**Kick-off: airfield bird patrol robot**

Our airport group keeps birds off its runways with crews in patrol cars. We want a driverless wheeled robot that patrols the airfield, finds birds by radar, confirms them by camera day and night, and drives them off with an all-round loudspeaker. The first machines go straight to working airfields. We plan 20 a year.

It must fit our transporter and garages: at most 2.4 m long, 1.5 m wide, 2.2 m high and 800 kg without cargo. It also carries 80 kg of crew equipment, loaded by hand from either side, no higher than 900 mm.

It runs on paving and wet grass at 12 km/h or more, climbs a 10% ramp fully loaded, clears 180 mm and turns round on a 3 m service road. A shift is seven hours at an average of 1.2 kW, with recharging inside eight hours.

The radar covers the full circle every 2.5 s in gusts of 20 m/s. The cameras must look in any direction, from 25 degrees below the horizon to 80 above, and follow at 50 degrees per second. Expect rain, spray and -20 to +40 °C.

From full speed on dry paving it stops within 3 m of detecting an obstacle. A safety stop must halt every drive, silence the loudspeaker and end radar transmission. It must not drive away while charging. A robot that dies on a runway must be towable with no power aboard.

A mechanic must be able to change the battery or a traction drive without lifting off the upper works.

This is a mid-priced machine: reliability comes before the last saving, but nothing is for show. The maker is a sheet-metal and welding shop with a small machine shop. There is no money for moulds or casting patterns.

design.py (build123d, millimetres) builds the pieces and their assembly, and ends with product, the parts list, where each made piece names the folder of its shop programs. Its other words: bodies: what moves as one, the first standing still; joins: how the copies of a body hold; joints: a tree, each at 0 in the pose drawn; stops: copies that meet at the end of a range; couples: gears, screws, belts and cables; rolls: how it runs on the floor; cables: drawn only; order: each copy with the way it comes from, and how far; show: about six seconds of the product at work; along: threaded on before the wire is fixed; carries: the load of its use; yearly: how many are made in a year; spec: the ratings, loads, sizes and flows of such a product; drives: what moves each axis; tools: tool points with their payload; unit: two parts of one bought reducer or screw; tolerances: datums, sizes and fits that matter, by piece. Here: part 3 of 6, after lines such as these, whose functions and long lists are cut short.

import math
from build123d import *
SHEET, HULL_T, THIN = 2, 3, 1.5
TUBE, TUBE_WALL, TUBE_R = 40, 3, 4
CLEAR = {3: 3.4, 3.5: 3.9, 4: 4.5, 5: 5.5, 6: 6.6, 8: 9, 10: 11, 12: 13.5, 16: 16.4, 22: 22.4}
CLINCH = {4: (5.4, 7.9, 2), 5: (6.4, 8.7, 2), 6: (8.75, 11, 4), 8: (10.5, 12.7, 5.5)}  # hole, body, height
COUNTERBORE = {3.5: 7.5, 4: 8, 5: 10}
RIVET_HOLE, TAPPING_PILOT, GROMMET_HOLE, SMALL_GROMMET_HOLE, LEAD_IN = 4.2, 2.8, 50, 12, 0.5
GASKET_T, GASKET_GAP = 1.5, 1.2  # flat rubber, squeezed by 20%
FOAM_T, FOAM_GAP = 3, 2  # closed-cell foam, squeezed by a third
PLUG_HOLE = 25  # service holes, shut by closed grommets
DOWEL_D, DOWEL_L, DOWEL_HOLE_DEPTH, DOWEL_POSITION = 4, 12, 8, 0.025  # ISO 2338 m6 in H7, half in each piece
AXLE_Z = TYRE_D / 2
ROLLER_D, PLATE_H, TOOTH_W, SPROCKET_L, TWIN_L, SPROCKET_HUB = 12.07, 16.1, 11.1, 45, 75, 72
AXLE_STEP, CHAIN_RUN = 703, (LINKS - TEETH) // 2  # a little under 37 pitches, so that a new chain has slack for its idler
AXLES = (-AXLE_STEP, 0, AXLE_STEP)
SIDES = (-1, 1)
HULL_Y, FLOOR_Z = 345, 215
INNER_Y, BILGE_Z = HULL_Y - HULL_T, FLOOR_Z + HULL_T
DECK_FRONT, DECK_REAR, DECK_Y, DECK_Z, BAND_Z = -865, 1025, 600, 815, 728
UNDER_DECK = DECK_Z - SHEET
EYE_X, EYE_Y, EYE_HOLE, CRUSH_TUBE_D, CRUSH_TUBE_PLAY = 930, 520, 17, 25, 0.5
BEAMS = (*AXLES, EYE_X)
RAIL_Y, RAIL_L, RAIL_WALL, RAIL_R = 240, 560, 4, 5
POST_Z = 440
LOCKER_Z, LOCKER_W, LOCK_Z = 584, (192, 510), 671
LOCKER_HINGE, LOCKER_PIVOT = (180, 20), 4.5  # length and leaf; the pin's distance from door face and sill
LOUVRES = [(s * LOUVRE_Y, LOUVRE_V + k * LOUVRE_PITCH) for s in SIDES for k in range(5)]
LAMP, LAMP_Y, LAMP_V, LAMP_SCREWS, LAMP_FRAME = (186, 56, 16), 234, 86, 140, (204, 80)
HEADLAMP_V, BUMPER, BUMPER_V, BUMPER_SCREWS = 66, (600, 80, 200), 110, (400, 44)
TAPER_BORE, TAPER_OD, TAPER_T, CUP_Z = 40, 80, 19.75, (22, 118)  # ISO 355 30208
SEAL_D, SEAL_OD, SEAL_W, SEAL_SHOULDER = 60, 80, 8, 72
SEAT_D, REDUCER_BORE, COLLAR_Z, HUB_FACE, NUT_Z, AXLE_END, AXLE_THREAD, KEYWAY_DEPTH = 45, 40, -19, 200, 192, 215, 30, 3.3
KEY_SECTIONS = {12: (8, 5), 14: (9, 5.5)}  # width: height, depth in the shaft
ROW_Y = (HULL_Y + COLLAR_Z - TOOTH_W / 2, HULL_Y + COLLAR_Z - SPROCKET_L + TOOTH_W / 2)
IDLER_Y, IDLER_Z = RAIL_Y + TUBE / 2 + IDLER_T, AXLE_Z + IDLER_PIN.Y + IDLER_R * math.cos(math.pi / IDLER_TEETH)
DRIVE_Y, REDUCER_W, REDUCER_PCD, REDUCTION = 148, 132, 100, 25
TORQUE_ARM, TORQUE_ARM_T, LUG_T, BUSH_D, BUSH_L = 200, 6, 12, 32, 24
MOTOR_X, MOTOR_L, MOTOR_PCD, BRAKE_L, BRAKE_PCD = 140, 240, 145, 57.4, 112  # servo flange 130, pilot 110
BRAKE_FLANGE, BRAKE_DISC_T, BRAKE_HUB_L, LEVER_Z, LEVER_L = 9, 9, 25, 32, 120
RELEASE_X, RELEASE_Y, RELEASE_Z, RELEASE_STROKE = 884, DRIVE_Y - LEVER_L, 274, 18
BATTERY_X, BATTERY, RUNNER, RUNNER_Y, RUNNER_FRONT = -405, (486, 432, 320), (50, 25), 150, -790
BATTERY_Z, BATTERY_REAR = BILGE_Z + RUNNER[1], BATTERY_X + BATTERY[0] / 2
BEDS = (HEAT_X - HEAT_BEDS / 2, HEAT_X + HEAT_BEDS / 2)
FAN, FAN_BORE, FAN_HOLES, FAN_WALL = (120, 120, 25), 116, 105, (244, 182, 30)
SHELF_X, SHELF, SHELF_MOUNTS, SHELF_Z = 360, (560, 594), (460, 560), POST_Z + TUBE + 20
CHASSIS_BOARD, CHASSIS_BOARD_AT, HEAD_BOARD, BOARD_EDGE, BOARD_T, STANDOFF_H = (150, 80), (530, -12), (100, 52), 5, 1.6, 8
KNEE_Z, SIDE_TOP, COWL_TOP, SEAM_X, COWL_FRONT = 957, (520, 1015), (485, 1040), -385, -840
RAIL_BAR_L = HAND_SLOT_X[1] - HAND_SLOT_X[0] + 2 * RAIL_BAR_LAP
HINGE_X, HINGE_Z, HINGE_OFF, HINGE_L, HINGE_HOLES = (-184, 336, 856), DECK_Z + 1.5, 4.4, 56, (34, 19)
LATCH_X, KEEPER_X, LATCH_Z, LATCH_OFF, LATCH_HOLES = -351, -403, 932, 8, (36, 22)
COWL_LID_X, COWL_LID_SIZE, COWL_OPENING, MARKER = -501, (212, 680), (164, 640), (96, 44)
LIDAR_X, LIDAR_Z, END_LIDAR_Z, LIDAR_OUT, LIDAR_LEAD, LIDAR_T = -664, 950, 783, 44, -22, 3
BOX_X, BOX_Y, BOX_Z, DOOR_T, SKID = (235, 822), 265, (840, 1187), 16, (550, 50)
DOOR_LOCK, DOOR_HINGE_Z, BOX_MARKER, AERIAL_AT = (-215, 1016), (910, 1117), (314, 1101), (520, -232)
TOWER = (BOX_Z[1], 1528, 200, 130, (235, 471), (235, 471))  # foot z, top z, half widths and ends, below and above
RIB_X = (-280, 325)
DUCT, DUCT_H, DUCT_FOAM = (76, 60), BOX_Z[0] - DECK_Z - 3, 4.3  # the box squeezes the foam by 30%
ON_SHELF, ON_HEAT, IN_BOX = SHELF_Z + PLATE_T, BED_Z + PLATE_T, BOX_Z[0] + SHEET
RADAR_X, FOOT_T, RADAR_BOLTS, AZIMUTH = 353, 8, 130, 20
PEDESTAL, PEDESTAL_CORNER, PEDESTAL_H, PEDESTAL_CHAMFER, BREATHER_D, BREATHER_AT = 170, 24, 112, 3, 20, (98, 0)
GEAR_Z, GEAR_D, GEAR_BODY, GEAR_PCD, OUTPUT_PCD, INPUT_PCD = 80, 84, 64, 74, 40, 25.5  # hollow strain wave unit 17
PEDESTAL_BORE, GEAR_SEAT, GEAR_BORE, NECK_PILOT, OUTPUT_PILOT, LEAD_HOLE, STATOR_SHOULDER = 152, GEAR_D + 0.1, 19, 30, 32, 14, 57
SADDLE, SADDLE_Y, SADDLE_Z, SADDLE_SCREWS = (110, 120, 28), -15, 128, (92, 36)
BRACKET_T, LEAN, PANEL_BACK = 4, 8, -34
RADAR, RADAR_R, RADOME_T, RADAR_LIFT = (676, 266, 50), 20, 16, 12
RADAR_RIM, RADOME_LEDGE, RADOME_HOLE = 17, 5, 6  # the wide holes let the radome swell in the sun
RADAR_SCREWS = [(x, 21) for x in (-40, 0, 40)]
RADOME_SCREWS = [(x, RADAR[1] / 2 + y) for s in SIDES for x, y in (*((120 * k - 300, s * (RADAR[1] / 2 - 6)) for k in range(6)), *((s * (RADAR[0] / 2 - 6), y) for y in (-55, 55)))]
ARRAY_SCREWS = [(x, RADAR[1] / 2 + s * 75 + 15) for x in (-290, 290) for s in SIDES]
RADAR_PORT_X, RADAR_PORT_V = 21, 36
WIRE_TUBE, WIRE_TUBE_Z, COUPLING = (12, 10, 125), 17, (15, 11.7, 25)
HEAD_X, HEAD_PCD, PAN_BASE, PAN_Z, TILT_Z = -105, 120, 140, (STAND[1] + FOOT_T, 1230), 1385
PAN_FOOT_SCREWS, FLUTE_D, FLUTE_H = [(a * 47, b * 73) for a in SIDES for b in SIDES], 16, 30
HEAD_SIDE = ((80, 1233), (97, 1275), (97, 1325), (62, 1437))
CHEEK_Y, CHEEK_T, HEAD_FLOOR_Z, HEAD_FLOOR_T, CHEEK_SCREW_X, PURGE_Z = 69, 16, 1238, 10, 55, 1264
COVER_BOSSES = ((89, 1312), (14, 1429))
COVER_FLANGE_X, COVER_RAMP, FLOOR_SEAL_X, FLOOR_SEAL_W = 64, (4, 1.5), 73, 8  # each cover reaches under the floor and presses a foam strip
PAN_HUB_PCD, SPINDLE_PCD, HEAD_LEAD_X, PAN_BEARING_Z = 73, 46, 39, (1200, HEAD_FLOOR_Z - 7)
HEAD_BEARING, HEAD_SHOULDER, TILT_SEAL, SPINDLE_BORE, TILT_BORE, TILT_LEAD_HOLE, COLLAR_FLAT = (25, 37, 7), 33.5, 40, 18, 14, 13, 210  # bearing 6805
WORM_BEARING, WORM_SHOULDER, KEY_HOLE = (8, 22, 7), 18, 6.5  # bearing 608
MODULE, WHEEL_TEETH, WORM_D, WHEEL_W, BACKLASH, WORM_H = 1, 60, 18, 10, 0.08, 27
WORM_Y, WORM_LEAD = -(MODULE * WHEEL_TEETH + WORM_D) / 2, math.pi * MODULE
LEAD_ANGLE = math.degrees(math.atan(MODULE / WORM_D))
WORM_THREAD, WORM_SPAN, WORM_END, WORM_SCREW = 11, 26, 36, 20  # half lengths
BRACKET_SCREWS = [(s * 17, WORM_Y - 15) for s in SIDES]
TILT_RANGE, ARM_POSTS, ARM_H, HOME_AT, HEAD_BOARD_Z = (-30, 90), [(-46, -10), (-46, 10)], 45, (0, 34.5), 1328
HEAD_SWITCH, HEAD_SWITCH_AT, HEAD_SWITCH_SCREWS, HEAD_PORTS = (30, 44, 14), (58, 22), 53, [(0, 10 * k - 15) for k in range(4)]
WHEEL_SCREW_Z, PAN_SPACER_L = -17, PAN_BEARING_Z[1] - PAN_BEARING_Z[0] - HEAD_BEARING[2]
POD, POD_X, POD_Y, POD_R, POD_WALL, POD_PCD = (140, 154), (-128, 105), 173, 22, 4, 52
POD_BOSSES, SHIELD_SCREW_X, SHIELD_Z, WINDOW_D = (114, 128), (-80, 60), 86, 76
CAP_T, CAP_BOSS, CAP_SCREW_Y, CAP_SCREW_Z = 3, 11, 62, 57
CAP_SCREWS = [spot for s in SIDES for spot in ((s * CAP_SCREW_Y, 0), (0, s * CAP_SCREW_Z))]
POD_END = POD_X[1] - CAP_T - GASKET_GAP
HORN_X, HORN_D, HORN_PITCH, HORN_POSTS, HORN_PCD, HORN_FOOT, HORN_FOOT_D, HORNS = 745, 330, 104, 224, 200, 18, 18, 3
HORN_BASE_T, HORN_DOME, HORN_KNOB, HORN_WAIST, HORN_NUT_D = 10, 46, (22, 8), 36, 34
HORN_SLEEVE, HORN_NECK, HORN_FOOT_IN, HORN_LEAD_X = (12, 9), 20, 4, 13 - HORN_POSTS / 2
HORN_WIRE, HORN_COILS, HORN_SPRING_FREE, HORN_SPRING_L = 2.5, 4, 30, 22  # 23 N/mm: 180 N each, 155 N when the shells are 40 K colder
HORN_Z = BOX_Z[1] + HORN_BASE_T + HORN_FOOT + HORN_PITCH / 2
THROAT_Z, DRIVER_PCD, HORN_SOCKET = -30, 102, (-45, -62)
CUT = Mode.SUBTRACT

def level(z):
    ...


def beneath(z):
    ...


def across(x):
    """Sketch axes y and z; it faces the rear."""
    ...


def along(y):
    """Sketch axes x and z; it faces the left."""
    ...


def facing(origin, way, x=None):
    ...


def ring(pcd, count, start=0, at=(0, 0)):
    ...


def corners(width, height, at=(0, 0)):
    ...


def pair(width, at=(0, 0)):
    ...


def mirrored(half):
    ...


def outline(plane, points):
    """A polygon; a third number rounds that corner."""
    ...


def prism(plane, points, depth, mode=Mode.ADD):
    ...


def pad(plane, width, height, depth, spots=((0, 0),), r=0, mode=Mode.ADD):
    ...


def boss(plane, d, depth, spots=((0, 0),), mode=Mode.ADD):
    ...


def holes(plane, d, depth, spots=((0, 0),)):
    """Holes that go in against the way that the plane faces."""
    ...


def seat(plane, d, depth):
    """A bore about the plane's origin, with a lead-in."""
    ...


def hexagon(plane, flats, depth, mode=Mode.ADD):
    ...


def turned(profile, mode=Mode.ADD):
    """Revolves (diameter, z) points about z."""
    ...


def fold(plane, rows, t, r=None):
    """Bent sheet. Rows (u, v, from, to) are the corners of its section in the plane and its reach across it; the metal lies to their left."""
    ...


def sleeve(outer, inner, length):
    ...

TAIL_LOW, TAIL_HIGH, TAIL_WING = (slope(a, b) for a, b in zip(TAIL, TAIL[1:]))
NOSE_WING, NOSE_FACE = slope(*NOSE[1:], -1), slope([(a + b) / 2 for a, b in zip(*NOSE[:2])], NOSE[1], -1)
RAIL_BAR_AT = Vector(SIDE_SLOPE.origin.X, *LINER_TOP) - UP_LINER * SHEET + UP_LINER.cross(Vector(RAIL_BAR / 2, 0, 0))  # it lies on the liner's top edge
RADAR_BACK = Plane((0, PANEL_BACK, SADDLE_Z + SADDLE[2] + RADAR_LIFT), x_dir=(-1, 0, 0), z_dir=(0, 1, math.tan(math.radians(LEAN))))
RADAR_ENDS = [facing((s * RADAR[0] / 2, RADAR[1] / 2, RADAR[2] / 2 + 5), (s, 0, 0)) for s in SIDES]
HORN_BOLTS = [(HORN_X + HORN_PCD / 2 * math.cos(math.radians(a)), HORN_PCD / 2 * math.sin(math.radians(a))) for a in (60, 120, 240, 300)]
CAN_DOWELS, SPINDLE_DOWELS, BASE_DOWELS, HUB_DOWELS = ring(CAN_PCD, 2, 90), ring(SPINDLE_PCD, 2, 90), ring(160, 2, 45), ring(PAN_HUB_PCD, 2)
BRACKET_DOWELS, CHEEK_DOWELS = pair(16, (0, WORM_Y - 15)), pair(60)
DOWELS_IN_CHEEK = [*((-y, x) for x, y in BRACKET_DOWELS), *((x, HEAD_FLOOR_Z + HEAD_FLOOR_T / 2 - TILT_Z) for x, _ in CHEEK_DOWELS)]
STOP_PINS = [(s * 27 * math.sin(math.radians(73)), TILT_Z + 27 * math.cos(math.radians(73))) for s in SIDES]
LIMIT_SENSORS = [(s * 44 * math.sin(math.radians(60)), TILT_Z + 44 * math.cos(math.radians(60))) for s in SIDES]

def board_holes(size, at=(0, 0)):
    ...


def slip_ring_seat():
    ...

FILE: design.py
def make_radar_saddle():
    width, length, height = SADDLE
    with BuildPart() as saddle:
        pad(level(0), width, length, height, [(0, SADDLE_Y)], 14)
        pad(level(height), width - 34, length - 16, 3 - height, [(0, SADDLE_Y)], 9, CUT)
        holes(level(3), NECK_PILOT, 3)
        holes(level(3), CLEAR[3], 3, ring(OUTPUT_PCD, 12))
        holes(level(height), 6, 14, corners(*SADDLE_SCREWS, (0, 10)))
        holes(along(SADDLE_Y - length / 2), 16, 8, pair(2 * RADAR_PORT_X, (0, height / 2)))
    return saddle.part


def make_radar_bracket():
    top, half = SADDLE_Z + SADDLE[2], SADDLE[0] / 2
    tip = RADAR_BACK.from_local_coords((0, 52, -BRACKET_T))
    heel = tip.Y + (tip.Z - top - SHEET) * math.tan(math.radians(LEAN))
    with BuildPart() as bracket:
        fold(Plane.YZ, [(y, z, -half, half) for y, z in ((tip.Y, tip.Z), (heel, top + SHEET), (40, top + SHEET))], BRACKET_T, 5)
        holes(level(top + SHEET + BRACKET_T), CLEAR[6], BRACKET_T, corners(*SADDLE_SCREWS, (0, 10)))
        holes(RADAR_BACK, CLEAR[6], BRACKET_T, RADAR_SCREWS)
        holes(RADAR_BACK, CLEAR[16], BRACKET_T, pair(2 * RADAR_PORT_X, (0, RADAR_PORT_V)))
    return bracket.part


def make_saddle_lid():
    with BuildPart() as lid:
        pad(level(0), *SADDLE[:2], SHEET, [(0, SADDLE_Y)], 14)
        holes(level(SHEET), CLEAR[6], SHEET, corners(*SADDLE_SCREWS, (0, 10)))
    return lid.part


def make_radar_case():
    """Its back lies on z = 0, its lower edge on y = 0."""
    width, height, depth = RADAR
    middle = [(0, height / 2)]
    with BuildPart() as case:
        pad(level(0), width, height, depth, middle, RADAR_R)
        pad(level(depth), width - 2 * RADAR_RIM, height - 2 * RADAR_RIM, 12 - depth, middle, 10, CUT)
        pad(level(12), width - 110, height - 80, -8, [(0, height / 2 + 20)], 12, CUT)
        holes(level(depth), 4, 10, RADOME_SCREWS)
        holes(level(12), 4, 7.5, ARRAY_SCREWS)
        holes(level(12), 6, 12, RADAR_SCREWS)
        holes(level(12), 16, 12, pair(2 * RADAR_PORT_X, (0, RADAR_PORT_V)))
        for end in RADAR_ENDS:  # grip groove and vent plug
            pad(end, 180, 14, -3, [(-12, 0)], 7, CUT)
            holes(end, BREATHER_D, 3, [BREATHER_AT])
            holes(end, 12, RADAR_RIM, [BREATHER_AT])
    return case.part


def radar_inset(rim, depth, mode=Mode.ADD):
    pad(level(0), RADAR[0] - 2 * rim, RADAR[1] - 2 * rim, depth, [(0, RADAR[1] / 2)], RADAR_RIM + 10 - rim, mode)


def make_radome():
    width, height, _ = RADAR
    with BuildPart() as radome:
        pad(level(0), width, height, RADOME_T, [(0, height / 2)], RADAR_R)
        radar_inset(RADAR_RIM - RADOME_LEDGE, FOAM_GAP, CUT)  # the gasket's ledge, inside the screws
        radar_inset(RADAR_RIM, RADOME_T - 4, CUT)
        holes(level(RADOME_T), RADOME_HOLE, RADOME_T, RADOME_SCREWS)
    return radome.part


def make_radome_gasket():
    with BuildPart() as gasket:
        radar_inset(RADAR_RIM - RADOME_LEDGE, FOAM_T)
        radar_inset(RADAR_RIM, FOAM_T, CUT)
    return gasket.part


def make_radar_array():
    middle = (0, RADAR[1] / 2 + 15)
    with BuildPart() as array:
        pad(level(0), 600, 176, 3, [middle], 6)
        pad(level(3), 560, 176, 30, [middle])
        pad(level(33), 22, 160, 1, [((k - 7.5) * 34, middle[1]) for k in range(16)])  # sixteen columns of eight elements
        holes(level(3), CLEAR[4], 3, ARRAY_SCREWS)
    return array.part


# Camera head, about the pan axis
def make_pan_foot():
    with BuildPart() as foot:
        pad(level(0), PAN_BASE + 20, PAN_BASE + 20, -FOOT_T, r=12)
        slip_ring_seat()
        holes(level(0), CLEAR[8], FOOT_T, ring(HEAD_PCD, 4, 45))
        holes(level(0), CLEAR[4], FOOT_T, ring(SPINDLE_PCD, 4, 45))
        holes(level(0), CLEAR[5], FOOT_T, PAN_FOOT_SCREWS)
        holes(level(0), DOWEL_D, FOOT_T, SPINDLE_DOWELS + BASE_DOWELS)
        holes(level(0), 16, FOOT_T, [(HEAD_LEAD_X, 0)])  # the lead to the slip ring
    return foot.part


def make_pan_base():
    height = PAN_Z[1] - PAN_Z[0]
    with BuildPart() as base:
        pad(level(0), PAN_BASE, PAN_BASE, height, r=12)
        pad(level(0).rotated((0, 0, 45)), 102, 102, height - 11, r=22, mode=CUT)
        holes(level(height), SEAL_SHOULDER, 11)
        seat(level(height), SEAL_OD, SEAL_W)
        boss(level(0), 8, 20, ring(HEAD_PCD, 4, 45), CUT)
        boss(level(0), DOWEL_D, DOWEL_HOLE_DEPTH, BASE_DOWELS, CUT)
        boss(level(0), FLUTE_D, FLUTE_H, PAN_FOOT_SCREWS, CUT)
        holes(across(PAN_BASE / 2), 16, 16, [(0, 30)])
    return base.part


def flat(z, length, turn=0):
    """A flat 1 deep for a set screw on a shaft of 25."""
    pad(Plane(Rot(0, 0, turn) * across(11.5).location), 14, length, 2, [(0, z)], mode=CUT)


def make_pan_spindle():
    shoulder, top = PAN_BEARING_Z[0] - PAN_Z[0], HEAD_FLOOR_Z + HEAD_FLOOR_T + WORM_H + WHEEL_W / 2 - PAN_Z[0]
    with BuildPart() as spindle:
        turned([(SPINDLE_BORE, 0), (56, 0), (56, 8), (28.5, 8), (28.5, shoulder), (25, shoulder), (25, top - 1), (24, top), (SPINDLE_BORE, top)])
        holes(level(8), 4, 8, ring(SPINDLE_PCD, 4, 45))
        holes(level(8), DOWEL_D, 8, SPINDLE_DOWELS)
        flat(top - 23, 10, 90)
    return spindle.part


def make_pan_hub():
    low = PAN_BEARING_Z[0] - HEAD_FLOOR_Z
    with BuildPart() as hub:
        turned([(HEAD_SHOULDER, low - 4), (SEAL_D - 3, low - 4), (SEAL_D, low), (SEAL_D, -6), (84, -6), (84, 0), (HEAD_BEARING[1] + 1, 0), (HEAD_BEARING[1], -LEAD_IN), (HEAD_BEARING[1], low), (HEAD_SHOULDER, low)])
        holes(level(0), 4, 6, ring(PAN_HUB_PCD, 4, 45))
        holes(level(0), DOWEL_D, 6, HUB_DOWELS)
    return hub.part


def make_head_floor():
    top = level(HEAD_FLOOR_T)
    with BuildPart() as floor:
        pad(level(0), 2 * HEAD_SIDE[0][0] - 4, 2 * CHEEK_Y, HEAD_FLOOR_T)
        holes(top, HEAD_SHOULDER, HEAD_FLOOR_T)
        holes(top, CLEAR[4], HEAD_FLOOR_T, ring(PAN_HUB_PCD, 4, 45))
        holes(top, COUNTERBORE[4], 4.2, ring(PAN_HUB_PCD, 4, 45))
        holes(top, 4, HEAD_FLOOR_T, [*BRACKET_SCREWS, HOME_AT])
        holes(top, 3, HEAD_FLOOR_T, ARM_POSTS + ring(HEAD_SWITCH_SCREWS, 2, 90, HEAD_SWITCH_AT))
        holes(top, DOWEL_D, HEAD_FLOOR_T, HUB_DOWELS + BRACKET_DOWELS)
        for s in SIDES:
            edge = facing((0, s * CHEEK_Y, HEAD_FLOOR_T / 2), (0, s, 0))
            holes(edge, 5, 14, pair(2 * CHEEK_SCREW_X))
            holes(edge, DOWEL_D, DOWEL_HOLE_DEPTH, CHEEK_DOWELS)
    return floor.part


def head_outline(inset=0):
    """Half of the head's side view, about the tilt axis."""
    rounds = ((), (20 - inset,), (40 - inset,), (16 - inset,))
    return [(x - inset * 1.05, z - TILT_Z - inset * (z > TILT_Z), *r) for (x, z), r in zip(HEAD_SIDE, rounds)]


def cover_inside():
    """Half of the covers' inside, from the tip of the flange under the floor."""
    (x, low), knee, *upper = head_outline(3)
    top = HEAD_FLOOR_Z - FOAM_GAP - TILT_Z
    heel = x + (knee[0] - x) * (top - low) / (knee[1] - low)
    return [(COVER_FLANGE_X, low), (COVER_FLANGE_X, top - COVER_RAMP[1]), (COVER_FLANGE_X + COVER_RAMP[0], top), (heel, top), knee, *upper]

def make_head_cheek():
    """Its inner face lies on z = 0, the tilt axis is z."""
    outer, about = level(CHEEK_T), lambda spots: [(s * x, z - TILT_Z) for x, z in spots for s in SIDES]
    floor = about([(CHEEK_SCREW_X, HEAD_FLOOR_Z + HEAD_FLOOR_T / 2)])
    with BuildPart() as cheek:
        prism(level(0), mirrored(head_outline()), CHEEK_T)
        holes(outer, HEAD_SHOULDER, CHEEK_T)
        seat(outer, TILT_SEAL, 7)
        seat(beneath(0), *HEAD_BEARING[1:])
        holes(outer, CLEAR[5], CHEEK_T, floor)
        holes(outer, COUNTERBORE[5], 6, floor)
        holes(outer, CLEAR[3.5], CHEEK_T, about(COVER_BOSSES))
        holes(outer, COUNTERBORE[3.5], 4, about(COVER_BOSSES))
        boss(level(0), 4, 9, [*about(LIMIT_SENSORS[1:]), *((-y, x) for x, y in BRACKET_SCREWS)], CUT)
        boss(level(0), 5, 8, about(STOP_PINS[1:]), CUT)
        boss(level(0), DOWEL_D, DOWEL_HOLE_DEPTH, DOWELS_IN_CHEEK, CUT)
        boss(level(0), 3, 8, board_holes(HEAD_BOARD, (0, HEAD_BOARD_Z - TILT_Z)), CUT)
        holes(outer, CLEAR[3.5], CHEEK_T, [(0, PURGE_Z - TILT_Z)])  # the closed head is flushed with dry air through both cheeks
        holes(outer, 6, 12, [(0, PURGE_Z - TILT_Z)])
    return cheek.part


def make_head_cover():
    outer, inner, half = head_outline(), cover_inside(), CHEEK_Y - GASKET_GAP
    spots = [(x, z - TILT_Z) for x, z in COVER_BOSSES]
    with BuildPart() as cover:
        prism(along(half), [*outer, (GASKET_GAP / 2, outer[-1][1]), (GASKET_GAP / 2, inner[-1][1]), *inner[::-1]], 2 * half)
        for y in (half, 18 - half):  # screw bosses
            boss(along(y), 11, 18, spots)
            boss(along(y), TAPPING_PILOT, 18, spots, CUT)
    return cover.part


def make_cheek_gasket():
    spots = [(s * x, z - TILT_Z) for x, z in COVER_BOSSES for s in SIDES]
    with BuildPart() as gasket:
        prism(level(0), [*mirrored(head_outline()), *mirrored(cover_inside())[::-1]], GASKET_T)
        boss(level(0), 12, GASKET_T, spots)
        holes(level(GASKET_T), CLEAR[3.5], GASKET_T, spots)
    return gasket.part


def make_ridge_seal():  # between the two covers
    half = CHEEK_Y - GASKET_GAP
    with BuildPart() as seal:
        prism(along(half), mirrored([(4, -4), (4, -3), (GASKET_T / 2, -3), (GASKET_T / 2, 0)]), 2 * half)
    return seal.part


def make_floor_seal():  # between the head's floor and a cover's flange
    with BuildPart() as seal:
        pad(level(0), FLOOR_SEAL_W, 2 * CHEEK_Y, FOAM_T)
    return seal.part


def make_tube_arm():  # turns the slip ring's rotor
    with BuildPart() as arm:
        prism(level(0), [(13, -13, 8), (13, 13, 8), (-52, 16, 4), (-52, -16, 4)], BRACKET_T)
        holes(level(BRACKET_T), WIRE_TUBE[0] + 0.2, BRACKET_T)
        holes(level(BRACKET_T), CLEAR[3], BRACKET_T, ARM_POSTS)
    return arm.part


def make_worm_bracket():
    """About the wheel's middle; the worm lies along x."""
    spot, nema = [(WORM_Y, 0)], corners(31, 31, (WORM_Y, 0))  # NEMA 17
    with BuildPart() as bracket:
        pad(level(-WORM_H), 2 * WORM_END, 40, WORM_H + 20, [(0, WORM_Y)])
        pad(level(6 - WORM_H), 2 * WORM_SPAN, 40, WORM_H + 20, [(0, WORM_Y)], mode=CUT)
        seat(facing((WORM_END, WORM_Y, 0), (1, 0, 0)), WORM_BEARING[1], WORM_END + WORM_SPAN + WORM_BEARING[2])
        holes(across(WORM_END), WORM_SHOULDER, 2 * WORM_END, spot)
        holes(across(WORM_END), CLEAR[3], 10, nema)
        holes(across(-WORM_SPAN), KEY_HOLE, 10, nema)  # the motor's screws and the key pass here
        holes(level(6 - WORM_H), CLEAR[4], 6, BRACKET_SCREWS)
        holes(level(6 - WORM_H), DOWEL_D, 6, BRACKET_DOWELS)
    return bracket.part


def worm_blank():
    journal, end = WORM_BEARING[0], WORM_SPAN + WORM_BEARING[2]
    half = [(0, end), (journal - 0.6, end), (journal, end - 0.3), (journal, WORM_SPAN), (11, WORM_SPAN), (11, WORM_SPAN - 1), (15, WORM_SPAN - 1), (15, WORM_THREAD), (WORM_D + 2 * MODULE, WORM_THREAD)]
    with BuildPart() as blank:
        turned([*half, *((d, -z) for d, z in reversed(half))])
    return blank.part


def make_worm():
    tip, root, flank = WORM_D + 2 * MODULE, WORM_D - 2.5 * MODULE, math.tan(math.radians(20))
    gap = [(d / 2, s * (WORM_LEAD / 4 + (d - WORM_D) / 2 * flank)) for d, s in ((root, -1), (tip + 0.6, -1), (tip + 0.6, 1), (root, 1))]
    groove = Solid.sweep(outline(Plane.XZ, gap).face(), Edge.make_helix(WORM_LEAD, WORM_LEAD, WORM_D / 2), is_frenet=True)
    with BuildPart() as worm:
        add(worm_blank())
        for k in range(-4, 5):
            add(Pos(0, 0, (k - 0.25) * WORM_LEAD) * groove, mode=CUT, clean=False)
        holes(level(WORM_SPAN + 7), 5, 23)
        holes(across(8), 3, 8, [(0, WORM_SCREW)])
    return worm.part


def wheel_hub_and_bore():
    turned([(0, -WORM_H), (28.5, -WORM_H), (28.5, 1 - WORM_H), (36, 1 - WORM_H), (36, -WHEEL_W / 2), (0, -WHEEL_W / 2)])
    seat(beneath(-WORM_H), HEAD_BEARING[0] + 0.02, WORM_H + WHEEL_W)


def wheel_blank():
    with BuildPart() as blank:
        boss(level(-WHEEL_W / 2), MODULE * (WHEEL_TEETH + 2), WHEEL_W)
        wheel_hub_and_bore()
    return blank.part


def make_worm_wheel():
    pitch, pressure = MODULE * WHEEL_TEETH / 2, math.radians(20)
    involute = lambda r: math.tan(a := math.acos(pitch * math.cos(pressure) / r)) - a
    half = lambda r: (WORM_LEAD / 2 - BACKLASH) / 2 / pitch + involute(pitch) - involute(r)
    twist = WHEEL_W * math.tan(math.radians(LEAD_ANGLE)) / pitch
    radii = (pitch - 1.25 * MODULE, pitch, pitch + MODULE)
    with BuildPart() as wheel:
        for end in SIDES:
            turns = [(k + 0.5) * 2 * math.pi / WHEEL_TEETH + end * twist / 2 for k in range(WHEEL_TEETH)]
            flanks = [[(r * math.cos(a + s * half(r)), r * math.sin(a + s * half(r))) for r in radii[::-s]] for a in turns for s in SIDES]
            with BuildSketch(level(end * WHEEL_W / 2)):
                make_face([edge for flank, after in zip(flanks, flanks[1:] + flanks[:1]) for edge in (Edge.make_three_point_arc(*flank), Edge.make_line(flank[-1], after[0]))])
        loft(ruled=True)
        wheel_hub_and_bore()
        holes(along(0), 5, 20, [(0, WHEEL_SCREW_Z)])
    return wheel.part


def make_wheel_spacer():
    return sleeve(28.5, 25.2, HEAD_FLOOR_T)


def make_inner_pan_spacer():  # with the outer one, it hands the head's weight down to the spindle's shoulder
    return sleeve(28.5, 25.2, PAN_SPACER_L)


def make_outer_pan_spacer():
    return sleeve(HEAD_BEARING[1] - 0.1, HEAD_SHOULDER, PAN_SPACER_L)


def make_stepper():
    with BuildPart() as case:
        prism(level(0), mirrored([(16.6, -21.1), (21.1, -16.6), (21.1, 16.6), (16.6, 21.1)]), -48)
        boss(level(0), 21.96, 2)
        holes(level(2), 5.2, 46)
        holes(level(-11.5), 22.4, 23)
        holes(level(0), 3, 4.5, corners(31, 31))
    return case.part


def make_stepper_shaft():
    with BuildPart() as shaft:
        boss(level(-43.8), 5, 67.8)
        boss(level(-34), 22, 22)  # rotor
        pad(level(9), 2, 5, 15, [(3, 0)], mode=CUT)
    return shaft.part


def make_tilt_shaft():
    """z points to the left; the wheel's flat is on +y."""
    end = POD_Y - POD[0] / 2 + POD_WALL
    with BuildPart() as shaft:
        turned([(TILT_BORE, -end), (23, -end), (25, 2 - end), (25, end - 2), (23, end), (TILT_BORE, end)])
        flat(9 - CHEEK_Y, 10, 90)
        flat(CHEEK_Y - 8, 10, COLLAR_FLAT)
        for s in SIDES:
            flat(s * (CHEEK_Y + CHEEK_T + 7), 10, 180)
        holes(across(13), TILT_LEAD_HOLE, 13)
    return shaft.part


def make_lead_bush():  # keeps the cameras' leads off the edges of the tilt shaft's hole
    seat, bore, wall = TILT_LEAD_HOLE + 0.1, TILT_LEAD_HOLE - 2, (HEAD_BEARING[0] - TILT_BORE) / 2
    with BuildPart() as bush:
        turned([(bore, 1.5, 1), (TILT_LEAD_HOLE + 3, 1.5), (TILT_LEAD_HOLE + 3, 0), (seat, 0), (seat, 1 - wall), (TILT_LEAD_HOLE - 0.5, -wall), (bore, -wall)])
    return bush.part


def make_stop_collar():
    with BuildPart() as collar:
        turned([(25.02, 0), (28.5, 0), (28.5, 1), (42, 1), (42, 14), (25.02, 14)])
        holes(along(0), 5, 22, [(0, 8)])
    return collar.part


def make_sensor():
    with BuildPart() as sensor:
        turned([(0, -7), (4, -7), (4, 0), (12, 0), (12, 12, 1), (0, 12)])
    return sensor.part


def make_head_switch():
    with BuildPart() as case:
        pad(level(0), 12, HEAD_SWITCH_SCREWS + 8, SHEET, r=3)
        pad(level(0), *HEAD_SWITCH, r=2)
        pad(level(HEAD_SWITCH[2]), 12, 7, 4, HEAD_PORTS)
        holes(level(SHEET), CLEAR[3], SHEET, ring(HEAD_SWITCH_SCREWS, 2, 90))
    return case.part


def make_pod_flange():
    """The pod's wall lies on z = 0."""
    with BuildPart() as flange:
        turned([(25.02, -POD_WALL + 0.3), (33, -POD_WALL + 0.3), (33.8, 1 - POD_WALL), (33.8, 0), (66, 0), (66, 5), (40, 5), (40, 17), (26, 17), (25.02, 16.5)])
        holes(level(5), CLEAR[4], 5, ring(POD_PCD, 4, 45))
        holes(along(0), 6, 22, [(0, 11)])
    return flange.part


def pod_wall(plane, depth):
    pad(plane, *POD, depth, r=POD_R)
    pad(plane, POD[0] - 2 * POD_WALL, POD[1] - 2 * POD_WALL, depth, r=POD_R - POD_WALL, mode=CUT)


def cap_bosses(plane, depth):
    """The upper and the lower one stand off the wall on webs."""
    wall = POD[1] / 2 - POD_WALL
    boss(plane, CAP_BOSS, depth, CAP_SCREWS)
    pad(plane, CAP_BOSS / 2, wall - CAP_SCREW_Z, depth, [(0, s * (CAP_SCREW_Z + wall) / 2) for s in SIDES])


def make_left_pod():
    front, width = POD_X[0], POD[0]
    with BuildPart() as pod:
        pod_wall(across(front), POD_END - front)
        cap_bosses(across(POD_END), -16)
        holes(across(POD_END), TAPPING_PILOT, 16, CAP_SCREWS)
        boss(across(front), 13, 20, corners(*POD_BOSSES))
        boss(across(front), TAPPING_PILOT, 20, corners(*POD_BOSSES), CUT)
        boss(level(SHIELD_Z - THIN), 14, -16, [(x, 0) for x in SHIELD_SCREW_X])
        holes(level(SHIELD_Z - THIN), TAPPING_PILOT, 13.5, [(x, 0) for x in SHIELD_SCREW_X])
        holes(along(0), 34, width)
        holes(along(0), CLEAR[4], width, ring(POD_PCD, 4, 45))
    return pod.part


def make_right_pod():
    return mirror(make_left_pod(), Plane.XZ)


def make_pod_cap():
    with BuildPart() as cap:
        pad(level(0), *POD, CAP_T, r=POD_R)
        holes(level(CAP_T), CLEAR[3.5], CAP_T, CAP_SCREWS)
    return cap.part


def make_cap_gasket():
    with BuildPart() as gasket:
        pod_wall(level(0), GASKET_T)
        cap_bosses(level(0), GASKET_T)
        holes(level(GASKET_T), CLEAR[3.5], GASKET_T, CAP_SCREWS)
    return gasket.part


def make_pod_bezel():
    width, height = POD
    with BuildPart() as bezel:
        pad(level(0), width, height, 14, r=POD_R)
        fillet(bezel.faces().sort_by(Axis.Z)[-1].edges(), 3)
        pad(level(0), width - 2 * POD_WALL - 0.6, height - 50, -3, r=3)  # spigot
        pad(level(-3), width - 16, height - 58, 10, r=3, mode=CUT)
        holes(level(14), WINDOW_D - 8, 14)  # window
        holes(level(14), WINDOW_D + 0.4, 4)
        holes(level(14), CLEAR[3.5], 14, corners(*POD_BOSSES))
        holes(level(14), COUNTERBORE[3.5], 10, corners(*POD_BOSSES))
    return bezel.part


def make_bezel_gasket():
    with BuildPart() as gasket:
        pod_wall(level(0), GASKET_T)
        boss(level(0), 13, GASKET_T, corners(*POD_BOSSES))
        holes(level(GASKET_T), CLEAR[3.5], GASKET_T, corners(*POD_BOSSES))
    return gasket.part


def make_window():
    with BuildPart() as pane:
        boss(level(0), WINDOW_D, 3)
    return pane.part


def make_sunshield():
    half, front, rear = POD[0] / 2 + 5, POD_X[0] - 38, POD_X[1] + 5
    with BuildPart() as shield:
        fold(Plane.YZ, mirrored([(half, 0, front, rear), (half, SHIELD_Z, front, rear)]), THIN, POD_R + 2)
        prism(along(half), [(front, 30), (front + 6, 12), (front + 22, 0), (front, 0)], 2 * half, CUT)
        prism(along(half), [(-78, 0), (-48, 36, 8), (rear, 36), (rear, 0)], 2 * half, CUT)
        holes(level(SHIELD_Z), CLEAR[3.5], THIN, [(x, 0) for x in SHIELD_SCREW_X])
    return shield.part


def make_camera_carrier():
    wall = POD[0] / 2 - POD_WALL
    with BuildPart() as carrier:
        fold(Plane.YZ, [(y, z, -50, 50) for y, z in ((-25, -44), (wall, -44), (wall, 32))], BRACKET_T, 5)
        holes(along(0), 20, wall)
        holes(along(0), 4, wall, ring(POD_PCD, 4, 45))
        holes(level(-40), CLEAR[4], BRACKET_T, pair(70))
    return carrier.part


def camera(length, lens):
    with BuildPart() as case:
        pad(level(-40), length, 62, 76, r=4)
        boss(across(-length / 2), lens - 12, POD_X[0] + 40 + length / 2)
        boss(across(POD_X[0] + 40), lens, -36)
        boss(across(POD_X[0] + 4), lens - 8, 3, mode=CUT)
        boss(level(-40), 4, 8, pair(70), CUT)
    return case.part


def make_daylight_camera():
    return camera(130, 62)


def make_thermal_camera():
    return camera(90, 68)


# Loudspeaker; a lens is a crown on a bowl
def horn_shell(up):
    """Half a lens with its four posts, above (1) or below (-1) z = 0."""
    r, top, outer, inner = HORN_D / 2, HORN_PITCH / 2, HORN_DOME * up, (HORN_DOME - 3) * up
    with BuildSketch(Plane.XZ) as section:
        with BuildLine():
            Polyline((r - 7, 0), (r, 0), (r, 3 * up))
            ThreePointArc((r, 3 * up), (110, 33 * up), (40, outer))
            Polyline((40, outer), (0, outer), (0, inner), (40, inner))
            ThreePointArc((40, inner), (109, 30 * up), (r - 7, 4 * up))
            Line((r - 7, 4 * up), (r - 7, 0))
        make_face()
    revolve(section.sketch, Axis.Z)
    for x, y in ring(HORN_POSTS, 4):
        with BuildSketch(Plane.XZ.shift_origin((x, 0, 0)).offset(-y)) as post:
            with BuildLine():
                Polyline((34, 13 * up), (HORN_NECK / 2, 11 * up), (HORN_NECK / 2, 0), (0, 0), (0, top * up), (HORN_WAIST / 2, top * up))
                ThreePointArc((HORN_WAIST / 2, top * up), (HORN_WAIST / 2 + 4, 31 * up), (34, 13 * up))
            make_face()
        revolve(post.sketch, Axis((x, y, 0), (0, 0, 1)))
    boss(level(0), HORN_SLEEVE[0] + 0.6, top * up, ring(HORN_POSTS, 4), CUT)
    boss(level(0), 5, top * up, [(HORN_LEAD_X, 0)], CUT)  # the drivers' lead


def make_horn_crown():
    with BuildPart() as crown:
        horn_shell(1)
        turned([(0, HORN_DOME), (HORN_KNOB[0], HORN_DOME), (HORN_KNOB[0] / 2, HORN_DOME + HORN_KNOB[1], 6), (0, HORN_DOME + HORN_KNOB[1])])  # spreads the sound from the throat above
    return crown.part


def make_horn_bowl():
    with BuildPart() as bowl:
        horn_shell(-1)
        turned([(HORN_D - 20, -7), (HORN_D - 13, -3), (HORN_D - 13, -0.5), (HORN_D - 14.8, -0.5), (HORN_D - 14.8, 3), (HORN_D - 20, 3)])  # lip
        boss(level(THROAT_Z), 44, -15)
        boss(level(THROAT_Z), 11, -14, ring(DRIVER_PCD, 3))
        with BuildSketch(level(-44)):  # radial ribs
            with PolarLocations(29, 12):
                Rectangle(24, 1.6)
        extrude(amount=-11)
        holes(level(THROAT_Z), 25, 20)
        holes(level(THROAT_Z), TAPPING_PILOT, 11, ring(DRIVER_PCD, 3))
        holes(beneath(-HORN_PITCH / 2), HORN_FOOT_D + 0.6, HORN_FOOT_IN + HORN_SPRING_L, ring(HORN_POSTS, 4))  # the lowest bowl has springs in these
    return bowl.part


def make_horn_driver():
    with BuildPart() as driver:
        turned([(25, 0), (DRIVER_PCD + 12, 0), (DRIVER_PCD + 12, 4), (90, 4), (90, 30), (74, 48), (0, 48), (0, 14), (25, 8)])
        holes(level(4), CLEAR[3.5], 4, ring(DRIVER_PCD, 3))
    return driver.part


def make_horn_base():
    with BuildPart() as base:
        boss(level(0), HORN_POSTS + 34, HORN_BASE_T)
        holes(level(HORN_BASE_T), 8, HORN_BASE_T, [*ring(HORN_POSTS, 4), *((x - HORN_X, y) for x, y in HORN_BOLTS)])
        holes(level(HORN_BASE_T), 12, HORN_BASE_T, [HORN_SOCKET])
    return base.part


def make_horn_socket():
    with BuildPart() as socket:
        turned([(0, -7), (12, -7), (12, 0), (30, 0), (30, 22, 4), (0, 22)])
    return socket.part


def make_horn_foot():
    return sleeve(HORN_FOOT_D, HORN_SLEEVE[1], HORN_FOOT + HORN_FOOT_IN)


def make_horn_sleeve():  # takes the tie rod's force from nut to foot, past the plastic
    return sleeve(*HORN_SLEEVE, HORNS * HORN_PITCH - HORN_FOOT_IN)


def make_horn_spring():  # stands on the foot and presses the shells up against the nut, however they shrink or settle
    return sleeve(HORN_FOOT_D, HORN_FOOT_D - 2 * HORN_WIRE, HORN_SPRING_L)


def make_horn_nut():
    with BuildPart() as nut:
        turned([(0, 0), (HORN_NUT_D, 0), (24, 20), (22, 21), (0, 21)])
        boss(level(0), 8, 15, mode=CUT)
    return nut.part


# Bought fittings: the panel's face is z = 0, and a threaded neck goes through it
def neck(d):
    boss(level(0), d, -12)


def round_fitting(d, profile):
    with BuildPart() as fitting:
        neck(d)
        turned([(0, 0), *profile, (0, profile[-1][1])])
    return fitting.part


def make_stop_button():
    return round_fitting(22, [(30, 0), (30, 14), (22, 14), (22, 22), (40, 24), (40, 36, 8)])


def make_key_switch():
    with BuildPart() as switch:
        neck(22)
        turned([(0, 0), (36, 0), (36, 6), (30, 8), (30, 20, 2), (0, 20)])
        pad(level(20), 3, 22, 22)
    return switch.part


def make_service_port():
    return round_fitting(22, [(38, 0), (38, 4), (30, 4), (30, 14), (35, 14), (35, 38, 3)])


def make_push_button():
    return round_fitting(22, [(30, 0), (30, 10, 2), (22, 10), (22, 15, 2)])


def make_pilot_lamp():
    return round_fitting(16, [(19, 0), (19, 2), (14, 3), (14, 6, 2.5)])


def make_charge_socket():
    with BuildPart() as socket:
        neck(22)
        pad(level(0), 70, 66, 12, r=6)
        turned([(0, 12), (54, 12), (54, 26, 4), (0, 26)])
        pad(level(12), 30, 10, 12, [(0, 27)])  # the lid's hinge
    return socket.part


def make_marker_lamp():
    long, high = (size / 2 for size in MARKER)
    with BuildPart() as lamp:
        neck(16)
        with BuildSketch():
            Ellipse(long, high)
        extrude(amount=5)
        with BuildSketch(level(5)):
            SlotOverall(2 * long - 22, 2 * high - 12)
        extrude(amount=16)
        fillet(lamp.faces().sort_by(Axis.Z)[-1].edges(), 12)
    return lamp.part


def make_beacon():
    return round_fitting(22, [(98, 0), (98, 30, 4), (86, 32), (78, 122, 36)])


def make_satellite_antenna():
    return round_fitting(16, [(124, 0), (132, 8), (132, 12), (70, 34, 60)])


def make_puck_antenna():
    return round_fitting(16, [(84, 0), (84, 18, 12)])


def make_stub_aerial():
    return round_fitting(16, [(22, 0), (22, 6), (13, 8), (11, 32, 4)])


def make_radio_aerial():
    return round_fitting(16, [(58, 0), (58, 6), (36, 10), (36, 50, 6), (14, 54), (14, 72), (28, 76), (40, 110), (40, 186, 6)])


def make_whip_aerial():
    with BuildPart() as whip:
        neck(16)
        turned([(0, 0), (20, 0), (20, 5), (13, 5), (13, 34, 3), (0, 34)])
        boss(along(0), 7, -92, [(0, 26)])
    return whip.part


def make_gland():
    with BuildPart() as gland:
        boss(level(0), 16, -8)
        hexagon(level(0), 20, 4)
        turned([(0, 4), (19, 4), (19, 20, 4), (0, 20)])
        holes(level(20), 11, 28)
    return gland.part


def make_blanking_plug():
    return round_fitting(16, [(21, 0), (21, 4), (18, 4), (18, 14, 3)])


def make_vent_plug():
    with BuildPart() as plug:
        boss(level(0), 12, -10)
        hexagon(level(0), 16, 5)
    return plug.part


def make_corner_lamp():
    with BuildPart() as lamp:
        boss(level(0), 15, -12)  # the lead's boot
        pad(level(0), 34, 104, 7, r=5)
    return lamp.part


def make_tail_lamp():
    with BuildPart() as lamp:
        pad(level(0), *LAMP, r=8)
        fillet(lamp.faces().sort_by(Axis.Z)[-1].edges(), 3)
        boss(level(0), 5, 10, pair(LAMP_SCREWS), CUT)
    return lamp.part


def make_bumper():
    with BuildPart() as cushion:
        pad(level(0), *BUMPER)
        fillet(cushion.edges().filter_by(Axis.Y).group_by(Axis.Z)[-1], 80)
        boss(level(0), 6, 14, corners(*BUMPER_SCREWS), CUT)
        boss(level(0), 20, 4, mode=CUT)  # the lead's outlet
    return cushion.part


def make_lidar():
    with BuildPart() as lidar:
        pad(level(0), 65, 65, 26, r=8)
        turned([(0, 26), (46, 26), (46, 52, 21), (0, 52)])
        boss(level(0), 4, 10, pair(48), CUT)
    return lidar.part


def make_cam_lock():
    with BuildPart() as barrel:
        turned([(0, 9), (24, 9), (30, 3), (30, 0), (16, 0), (16, -18), (8.1, -18), (8.1, -4), (0, -4)])
        pad(level(9), 2, 10, -4, mode=CUT)
    return barrel.part


def lock_tongue(reach, crank):
    """The plug's stem and its tongue, which points along +y."""
    with BuildPart() as tongue:
        boss(level(-18.2), 8, 14)
        prism(across(-9), [(-10, -18.2), (-10, -20.7), (22, -20.7), (30, crank - 20.7), (reach, crank - 20.7), (reach, crank - 18.2), (28, crank - 18.2), (20, -18.2)], 18)
    return tongue.part


def make_locker_tongue():
    return lock_tongue(BAND_Z - LOCK_Z + 12, 16)


def make_door_tongue():
    """Its two ramps draw the door onto its seal."""
    reach = 38
    with BuildPart() as tongue:
        add(lock_tongue(reach, 0))
        prism(along(reach), [(-17, -22.2), (-9, -18.2), (9, -18.2), (17, -22.2), (17, -24.7), (9, -20.7), (-9, -20.7), (-17, -24.7)], 22)
    return tongue.part


def hinge_leaf(up, knuckles):
    """The pin lies along x, the mounting face at z = -HINGE_OFF."""
    pad(level(-HINGE_OFF), HINGE_L, 23, SHEET, [(0, up * 16.5)])
    for x, length in knuckles:
        boss(across(x), 8, length)
        pad(level(-HINGE_OFF), length, 6, SHEET, [(x + length / 2, up * 3)])
    holes(level(0), RIVET_HOLE, HINGE_OFF, pair(HINGE_HOLES[0], (0, up * HINGE_HOLES[1])))


def make_hinge_fixed_leaf():
    with BuildPart() as leaf:
        hinge_leaf(-1, [(-HINGE_L / 2, 15), (HINGE_L / 2 - 15, 15)])
        boss(across(-HINGE_L / 2), 4, HINGE_L)
    return leaf.part


def make_hinge_moving_leaf():
    with BuildPart() as leaf:
        hinge_leaf(1, [(15.2 - HINGE_L / 2, HINGE_L - 30.4)])
        holes(across(HINGE_L / 2), 4.1, HINGE_L)
    return leaf.part


def bolt_guide(length, bore, spots):
    with BuildPart() as guide:
        pad(level(0), length, 32, SHEET, r=3)
        prism(across(-length / 2), mirrored([(6.5, 0), (6.5, LATCH_OFF + 6.5, 5)]), length)
        holes(across(length / 2), bore, length, [(0, LATCH_OFF)])
        holes(level(SHEET), RIVET_HOLE, SHEET, spots)
    return guide.part


def make_latch():
    return bolt_guide(52, 8.2, corners(*LATCH_HOLES))


def make_latch_keeper():
    return bolt_guide(22, 10, ring(LATCH_HOLES[1], 2, 90))


def make_latch_bolt():
    with BuildPart() as bolt:
        boss(across(-62), 8, 100)
        boss(level(0), 6, -24, [(29, 0)])
        with Locations((29, 0, -27)):
            Sphere(6)
    return bolt.part


def make_door_hinge_pin():
    with BuildPart() as half:
        turned([(0, -30), (11, -30, 4), (11, 0), (7, 0), (7, 18), (0, 18)])
        pad(level(-25), 14, 4, 25, [(-8, -4)])  # welding tab
    return half.part


def make_door_hinge_socket():
    with BuildPart() as half:
        turned([(0, 30), (11, 30, 4), (11, 0.1), (0, 0.1)])
        pad(level(0.1), 10, 4, 25, [(6, -4)])
        holes(level(19), 7.1, 19)
    return half.part


def make_grommet(hole, rim, wall=SHEET):
    """Pushes in from one side over its tapered barb."""
    bore = hole - 2 * rim
    with BuildPart() as grommet:
        turned([(bore, 3), (hole + 6, 3), (hole + 6, 0), (hole, 0), (hole, -wall), (hole + 2, -wall), (hole - 2, -wall - rim), (bore, -wall - rim)])
    return grommet.part


def make_closed_grommet(wall):
    with BuildPart() as grommet:
        add(make_grommet(PLUG_HOLE, 3, wall))
        boss(level(3), PLUG_HOLE, -2)
    return grommet.part


def make_duct_collar():  # keeps rain out of the cables' way into the box
    return sleeve(*DUCT, DUCT_H)


def make_crush_tube():  # inside the beam, round the eye bolt
    return sleeve(CRUSH_TUBE_D, EYE_HOLE, TUBE - 2 * TUBE_WALL - CRUSH_TUBE_PLAY)


def make_eye_bolt():
    with BuildPart() as bolt:
        turned([(0, -60), (16, -60), (16, 0), (35, 0), (35, 4), (22, 12), (0, 12)])
        with Locations(Location((0, 0, 33), (90, 0, 0))):
            Torus(26, 6)
    return bolt.part


# Standard parts: heads and nuts as (across, high)
HEADS = {"ISO4762": {3: (5.5, 3), 4: (7, 4), 5: (8.5, 5), 6: (10, 6), 8: (13, 8), 10: (16, 10)}, "ISO7380": {4: (7.6, 2.2), 5: (9.5, 2.75), 6: (10.5, 3.3), 8: (14, 4.4)},
         "ISO4017": {10: (16, 6.4), 12: (18, 7.5), 16: (24, 10)}, "TAPPING": {3.5: (6.6, 2.9)}}


def make_screw(name):
    kind, d, length = SCREWS[name][:3]
    with BuildPart() as screw:
        boss(level(0), d, -length)
        if kind == "ISO4017":
            hexagon(level(0), *HEADS[kind][d])
        elif kind in HEADS:
            wide, high = HEADS[kind][d]
            turned([(0, 0), (wide, 0), *([(wide, high)] if kind == "ISO4762" else [(wide, high / 4), (0.6 * wide, high)]), (0, high)])
            hexagon(level(high), 0.45 * wide, -high / 2, CUT)
    return screw.part


def make_radome_screw():
    with BuildPart() as screw:
        turned([(0, -22), (4, -22), (4, 0), (9.4, 0), (9.4, 0.8), (7, 0.8), (4.4, 2.2), (0, 2.2)])
        hexagon(level(2.2), 2.5, -1.3, CUT)
    return screw.part


def make_dowel():
    with BuildPart() as pin:
        boss(level(0), DOWEL_D, DOWEL_L)
        chamfer(pin.edges().filter_by(GeomType.CIRCLE), 0.4)
    return pin.part


def make_nut(d, flats, high):
    with BuildPart() as nut:
        hexagon(level(0), flats, high)
        holes(level(high), d, high)
    return nut.part


def make_clinch_nut(d):
    shank, wide, high = CLINCH[d]
    with BuildPart() as nut:
        turned([(d, -0.9), (shank, -0.9), (shank, 0), (wide, 0), (wide, high), (d, high)])
    return nut.part


def make_standoff(high):
    with BuildPart() as post:
        hexagon(level(0), 5.5, high)
        boss(level(0), 3, -6)
        holes(level(high), 3, 6)
    return post.part


def make_stop_pin():
    d, length, wall = 5, 20, 1  # ISO 8752
    with BuildPart() as pin:
        with Locations((0, 0, -length / 2)):
            Cylinder(d / 2, length)
            chamfer(pin.edges().filter_by(GeomType.CIRCLE), 1, 0.5 * wall)
            Cylinder(d / 2 - wall, length, mode=CUT)
        with Locations((0, -d / 2, -length / 2)):
            Box(0.6, d, length, mode=CUT)
    return pin.part


def make_rivet(grip=2 * SHEET):
    with BuildPart() as rivet:
        turned([(0, 2.4), (3, 2.4), (7, 0), (4, 0), (4, -grip), (7, -grip), (3, -grip - 2.4), (0, -grip - 2.4)])
    return rivet.part


# Where the copies stand. Left comes before right, front before rear; each place's z points to where the copy comes from.
HERE, FLIP, UP = Location(), Rot(180, 0, 0), Rot(-90, 0, 0)
OUT = {-1: Rot(90, 0, 0), 1: Rot(0, 0, 180) * Rot(90, 0, 0)}
HAND = {-1: Rot(0, 0, 180), 1: HERE}


def on(frame, spots=((0, 0),), z=0):
    return [frame * Pos(x, y, z) for x, y in spots]


def under(frame, spots=((0, 0),), z=0):
    return [frame * Pos(x, y, z) * FLIP for x, y in spots]


def flanks(y, spots):
    return [Pos(x, s * y, z) * OUT[s] for s in SIDES for x, z in spots]


def each(frames, places):
    return [frame * place for frame in frames for place in places]


def keys(frames, d, key, turns=(0, 180)):
    return each(frames, [Rot(0, 0, turn) * Pos(0, d / 2 - KEY_SECTIONS[key[0]][1], 0) for turn in turns])


def nuts(names, wall=SHEET):
    return each([place for name in names for place in AT[name]], under(HERE, z=-wall))


STATIONS = flanks(HULL_Y, [(x, AXLE_Z) for x in AXLES])
ENDS, MIDDLES = [STATIONS[k] for k in (0, 2, 3, 5)], STATIONS[1::3]
BAYS = [s * AXLE_STEP / 2 for s in SIDES]
SPROCKET_AT = Pos(0, 0, COLLAR_Z - SPROCKET_L / 2)
CHAINS = [Pos(x, s * y, AXLE_Z) * OUT[s] for s in SIDES for x, y in zip(BAYS, ROW_Y[::-s])]
IDLERS, IDLER_WALLS = each(CHAINS, [Pos(0, IDLER_Z - AXLE_Z, 0)]), flanks(IDLER_Y, [(x, IDLER_Z) for x in BAYS])
LONG_SIDES = [idler * (FLIP if k in (0, 3) else HERE) for k, idler in enumerate(IDLERS)]
LOCKER_HINGES = flanks(DECK_Y - LOCKER_PIVOT, [(x, LOCKER_Z + LOCKER_PIVOT) for x in BAYS])
DRIVES = [Pos(0, s * DRIVE_Y, AXLE_Z) for s in SIDES]
BRAKES = each(DRIVES, [across(MOTOR_X + MOTOR_L).location])
LEVERS = [brake * Pos(0, 0, LEVER_Z) * HAND[-s] for brake, s in zip(BRAKES, SIDES)]
RELEASES = on(across(RELEASE_X).location, pair(2 * RELEASE_Y, (0, RELEASE_Z)))
ARMS = flanks(DRIVE_Y + REDUCER_W / 2, [(0, AXLE_Z)])
BUSHES = [Pos(0, s * (DRIVE_Y + REDUCER_W / 2 + TORQUE_ARM_T + BUSH_L / 2), AXLE_Z + TORQUE_ARM) * OUT[-1] for s in SIDES]
COVERS = [Pos(x, 0, 0) * HAND[s] for s in SIDES for x in BAYS]
LOW, HIGH, WING = TAIL_LOW.location, TAIL_HIGH.location, TAIL_WING.location
HAND_RAILS = on(across(RAIL_BAR_AT.X - RAIL_BAR_L / 2).location, pair(2 * RAIL_BAR_AT.Y, (0, RAIL_BAR_AT.Z)))

FANS = under(LOW, LOUVRES[2::5], -SHEET - FAN_WALL[2])
NOSE_LID, PACK = NOSE_FACE.offset(FOAM_GAP).location, Pos(BATTERY_X, 0, BATTERY_Z)
LIDARS = [*flanks(DECK_Y, [(LIDAR_X, LIDAR_Z)]), *on(across(DECK_REAR).location, [(0, END_LIDAR_Z)]),
          facing((DECK_FRONT, 0, END_LIDAR_Z), (-1, 0, 0), (0, -1, 0)).location]
HINGES = flanks(DECK_Y + HINGE_OFF, [(x, HINGE_Z) for x in HINGE_X])
DOOR = Plane((BOX_X[1] + DOOR_T, *DOOR_LOCK), x_dir=(0, 0, 1), z_dir=(1, 0, 0)).location
TABLE = Pos(RADAR_X, 0, TOWER[1] + FOOT_T)
TURRET = TABLE * Rot(0, 0, AZIMUTH)
PANEL_FRAME = TURRET * RADAR_BACK.location
MAST, HEAD, TILT = Pos(HEAD_X, 0, PAN_Z[0]), Pos(HEAD_X, 0, HEAD_FLOOR_Z + HEAD_FLOOR_T), Plane((HEAD_X, 0, TILT_Z), x_dir=(0, 0, -1), z_dir=(0, -1, 0)).location
GEARS = [HEAD * Pos(0, 0, WORM_H), TILT * Pos(0, 0, WORM_H - CHEEK_Y)]
WORMS = each(GEARS, [Plane((0, WORM_Y, 0), x_dir=(0, 0, 1), z_dir=(1, 0, 0)).location])
STEPPERS = each(WORMS, under(HERE, z=WORM_END))
CHEEKS = flanks(CHEEK_Y, [(HEAD_X, TILT_Z)])
LEFT_WALL = Pos(HEAD_X, -CHEEK_Y, 0) * OUT[1]
COLLAR = LEFT_WALL * Pos(0, TILT_Z, 0) * Rot(0, 0, -sum(TILT_RANGE) / 2)
PODS = [Pos(HEAD_X, s * POD_Y, TILT_Z) for s in SIDES]
POD_FLANGES = [Pos(HEAD_X, s * (POD_Y - POD[0] / 2), TILT_Z) * OUT[-s] for s in SIDES]
BEZELS = each(PODS, [facing((POD_X[0] - GASKET_GAP, 0, 0), (-1, 0, 0)).location])
LENSES = [Pos(HORN_X, 0, HORN_Z + k * HORN_PITCH) for k in range(HORNS)]
HORN, COWL_LID = Pos(HORN_X, 0, BOX_Z[1]), Pos(COWL_LID_X, 0, COWL_TOP[1])
BOARD_POSTS = [*on(HERE, board_holes(CHASSIS_BOARD, CHASSIS_BOARD_AT), ON_SHELF), *on(LEFT_WALL, board_holes(HEAD_BOARD, (0, HEAD_BOARD_Z)))]
TAPERS = each(STATIONS, [Pos(0, 0, CUP_Z[0]) * FLIP, Pos(0, 0, CUP_Z[1])])
HEAD_BEARINGS = [*(Pos(HEAD_X, 0, z) for z in PAN_BEARING_Z), *each(CHEEKS, under(HERE, z=7))]
WORM_BEARINGS = each(WORMS, [Pos(0, 0, WORM_SPAN), Pos(0, 0, -WORM_SPAN) * FLIP])
SLIP_RINGS = each([TABLE, MAST], [Pos(0, 0, -FOOT_T)])

AT = {
    **{name: [HERE] for name in ("Hull floor", "Tail plate", "Deck", "Cowl", "Right drop side", "Box floor", "Box hood", "Box door", "Tower", "Release bracket")},
    "Hull side": [Pos(0, s * (HULL_Y - HULL_T / 2), 0) for s in SIDES],
    "Nose wing": [NOSE_WING.location], "Tail wing": [WING],
    "Floor rail": each(COVERS, [Pos(0, RAIL_Y, BILGE_Z + TUBE / 2)]),
    "Post": [Pos(x, s * (INNER_Y - TUBE / 2), (POST_Z + UNDER_DECK - TUBE) / 2) for s in SIDES for x in AXLES],
    "Cross beam": [Pos(x, 0, UNDER_DECK - TUBE / 2) for x in BEAMS],
    "Bearer": on(HERE, pair(SHELF_MOUNTS[0], (SHELF_X, 0)), POST_Z + TUBE / 2), "Deck rib": [Pos(x, 0, UNDER_DECK - TUBE / 2) for x in RIB_X],
    "Bed bar": [Pos(x, 0, BILGE_Z) for x in BEDS],
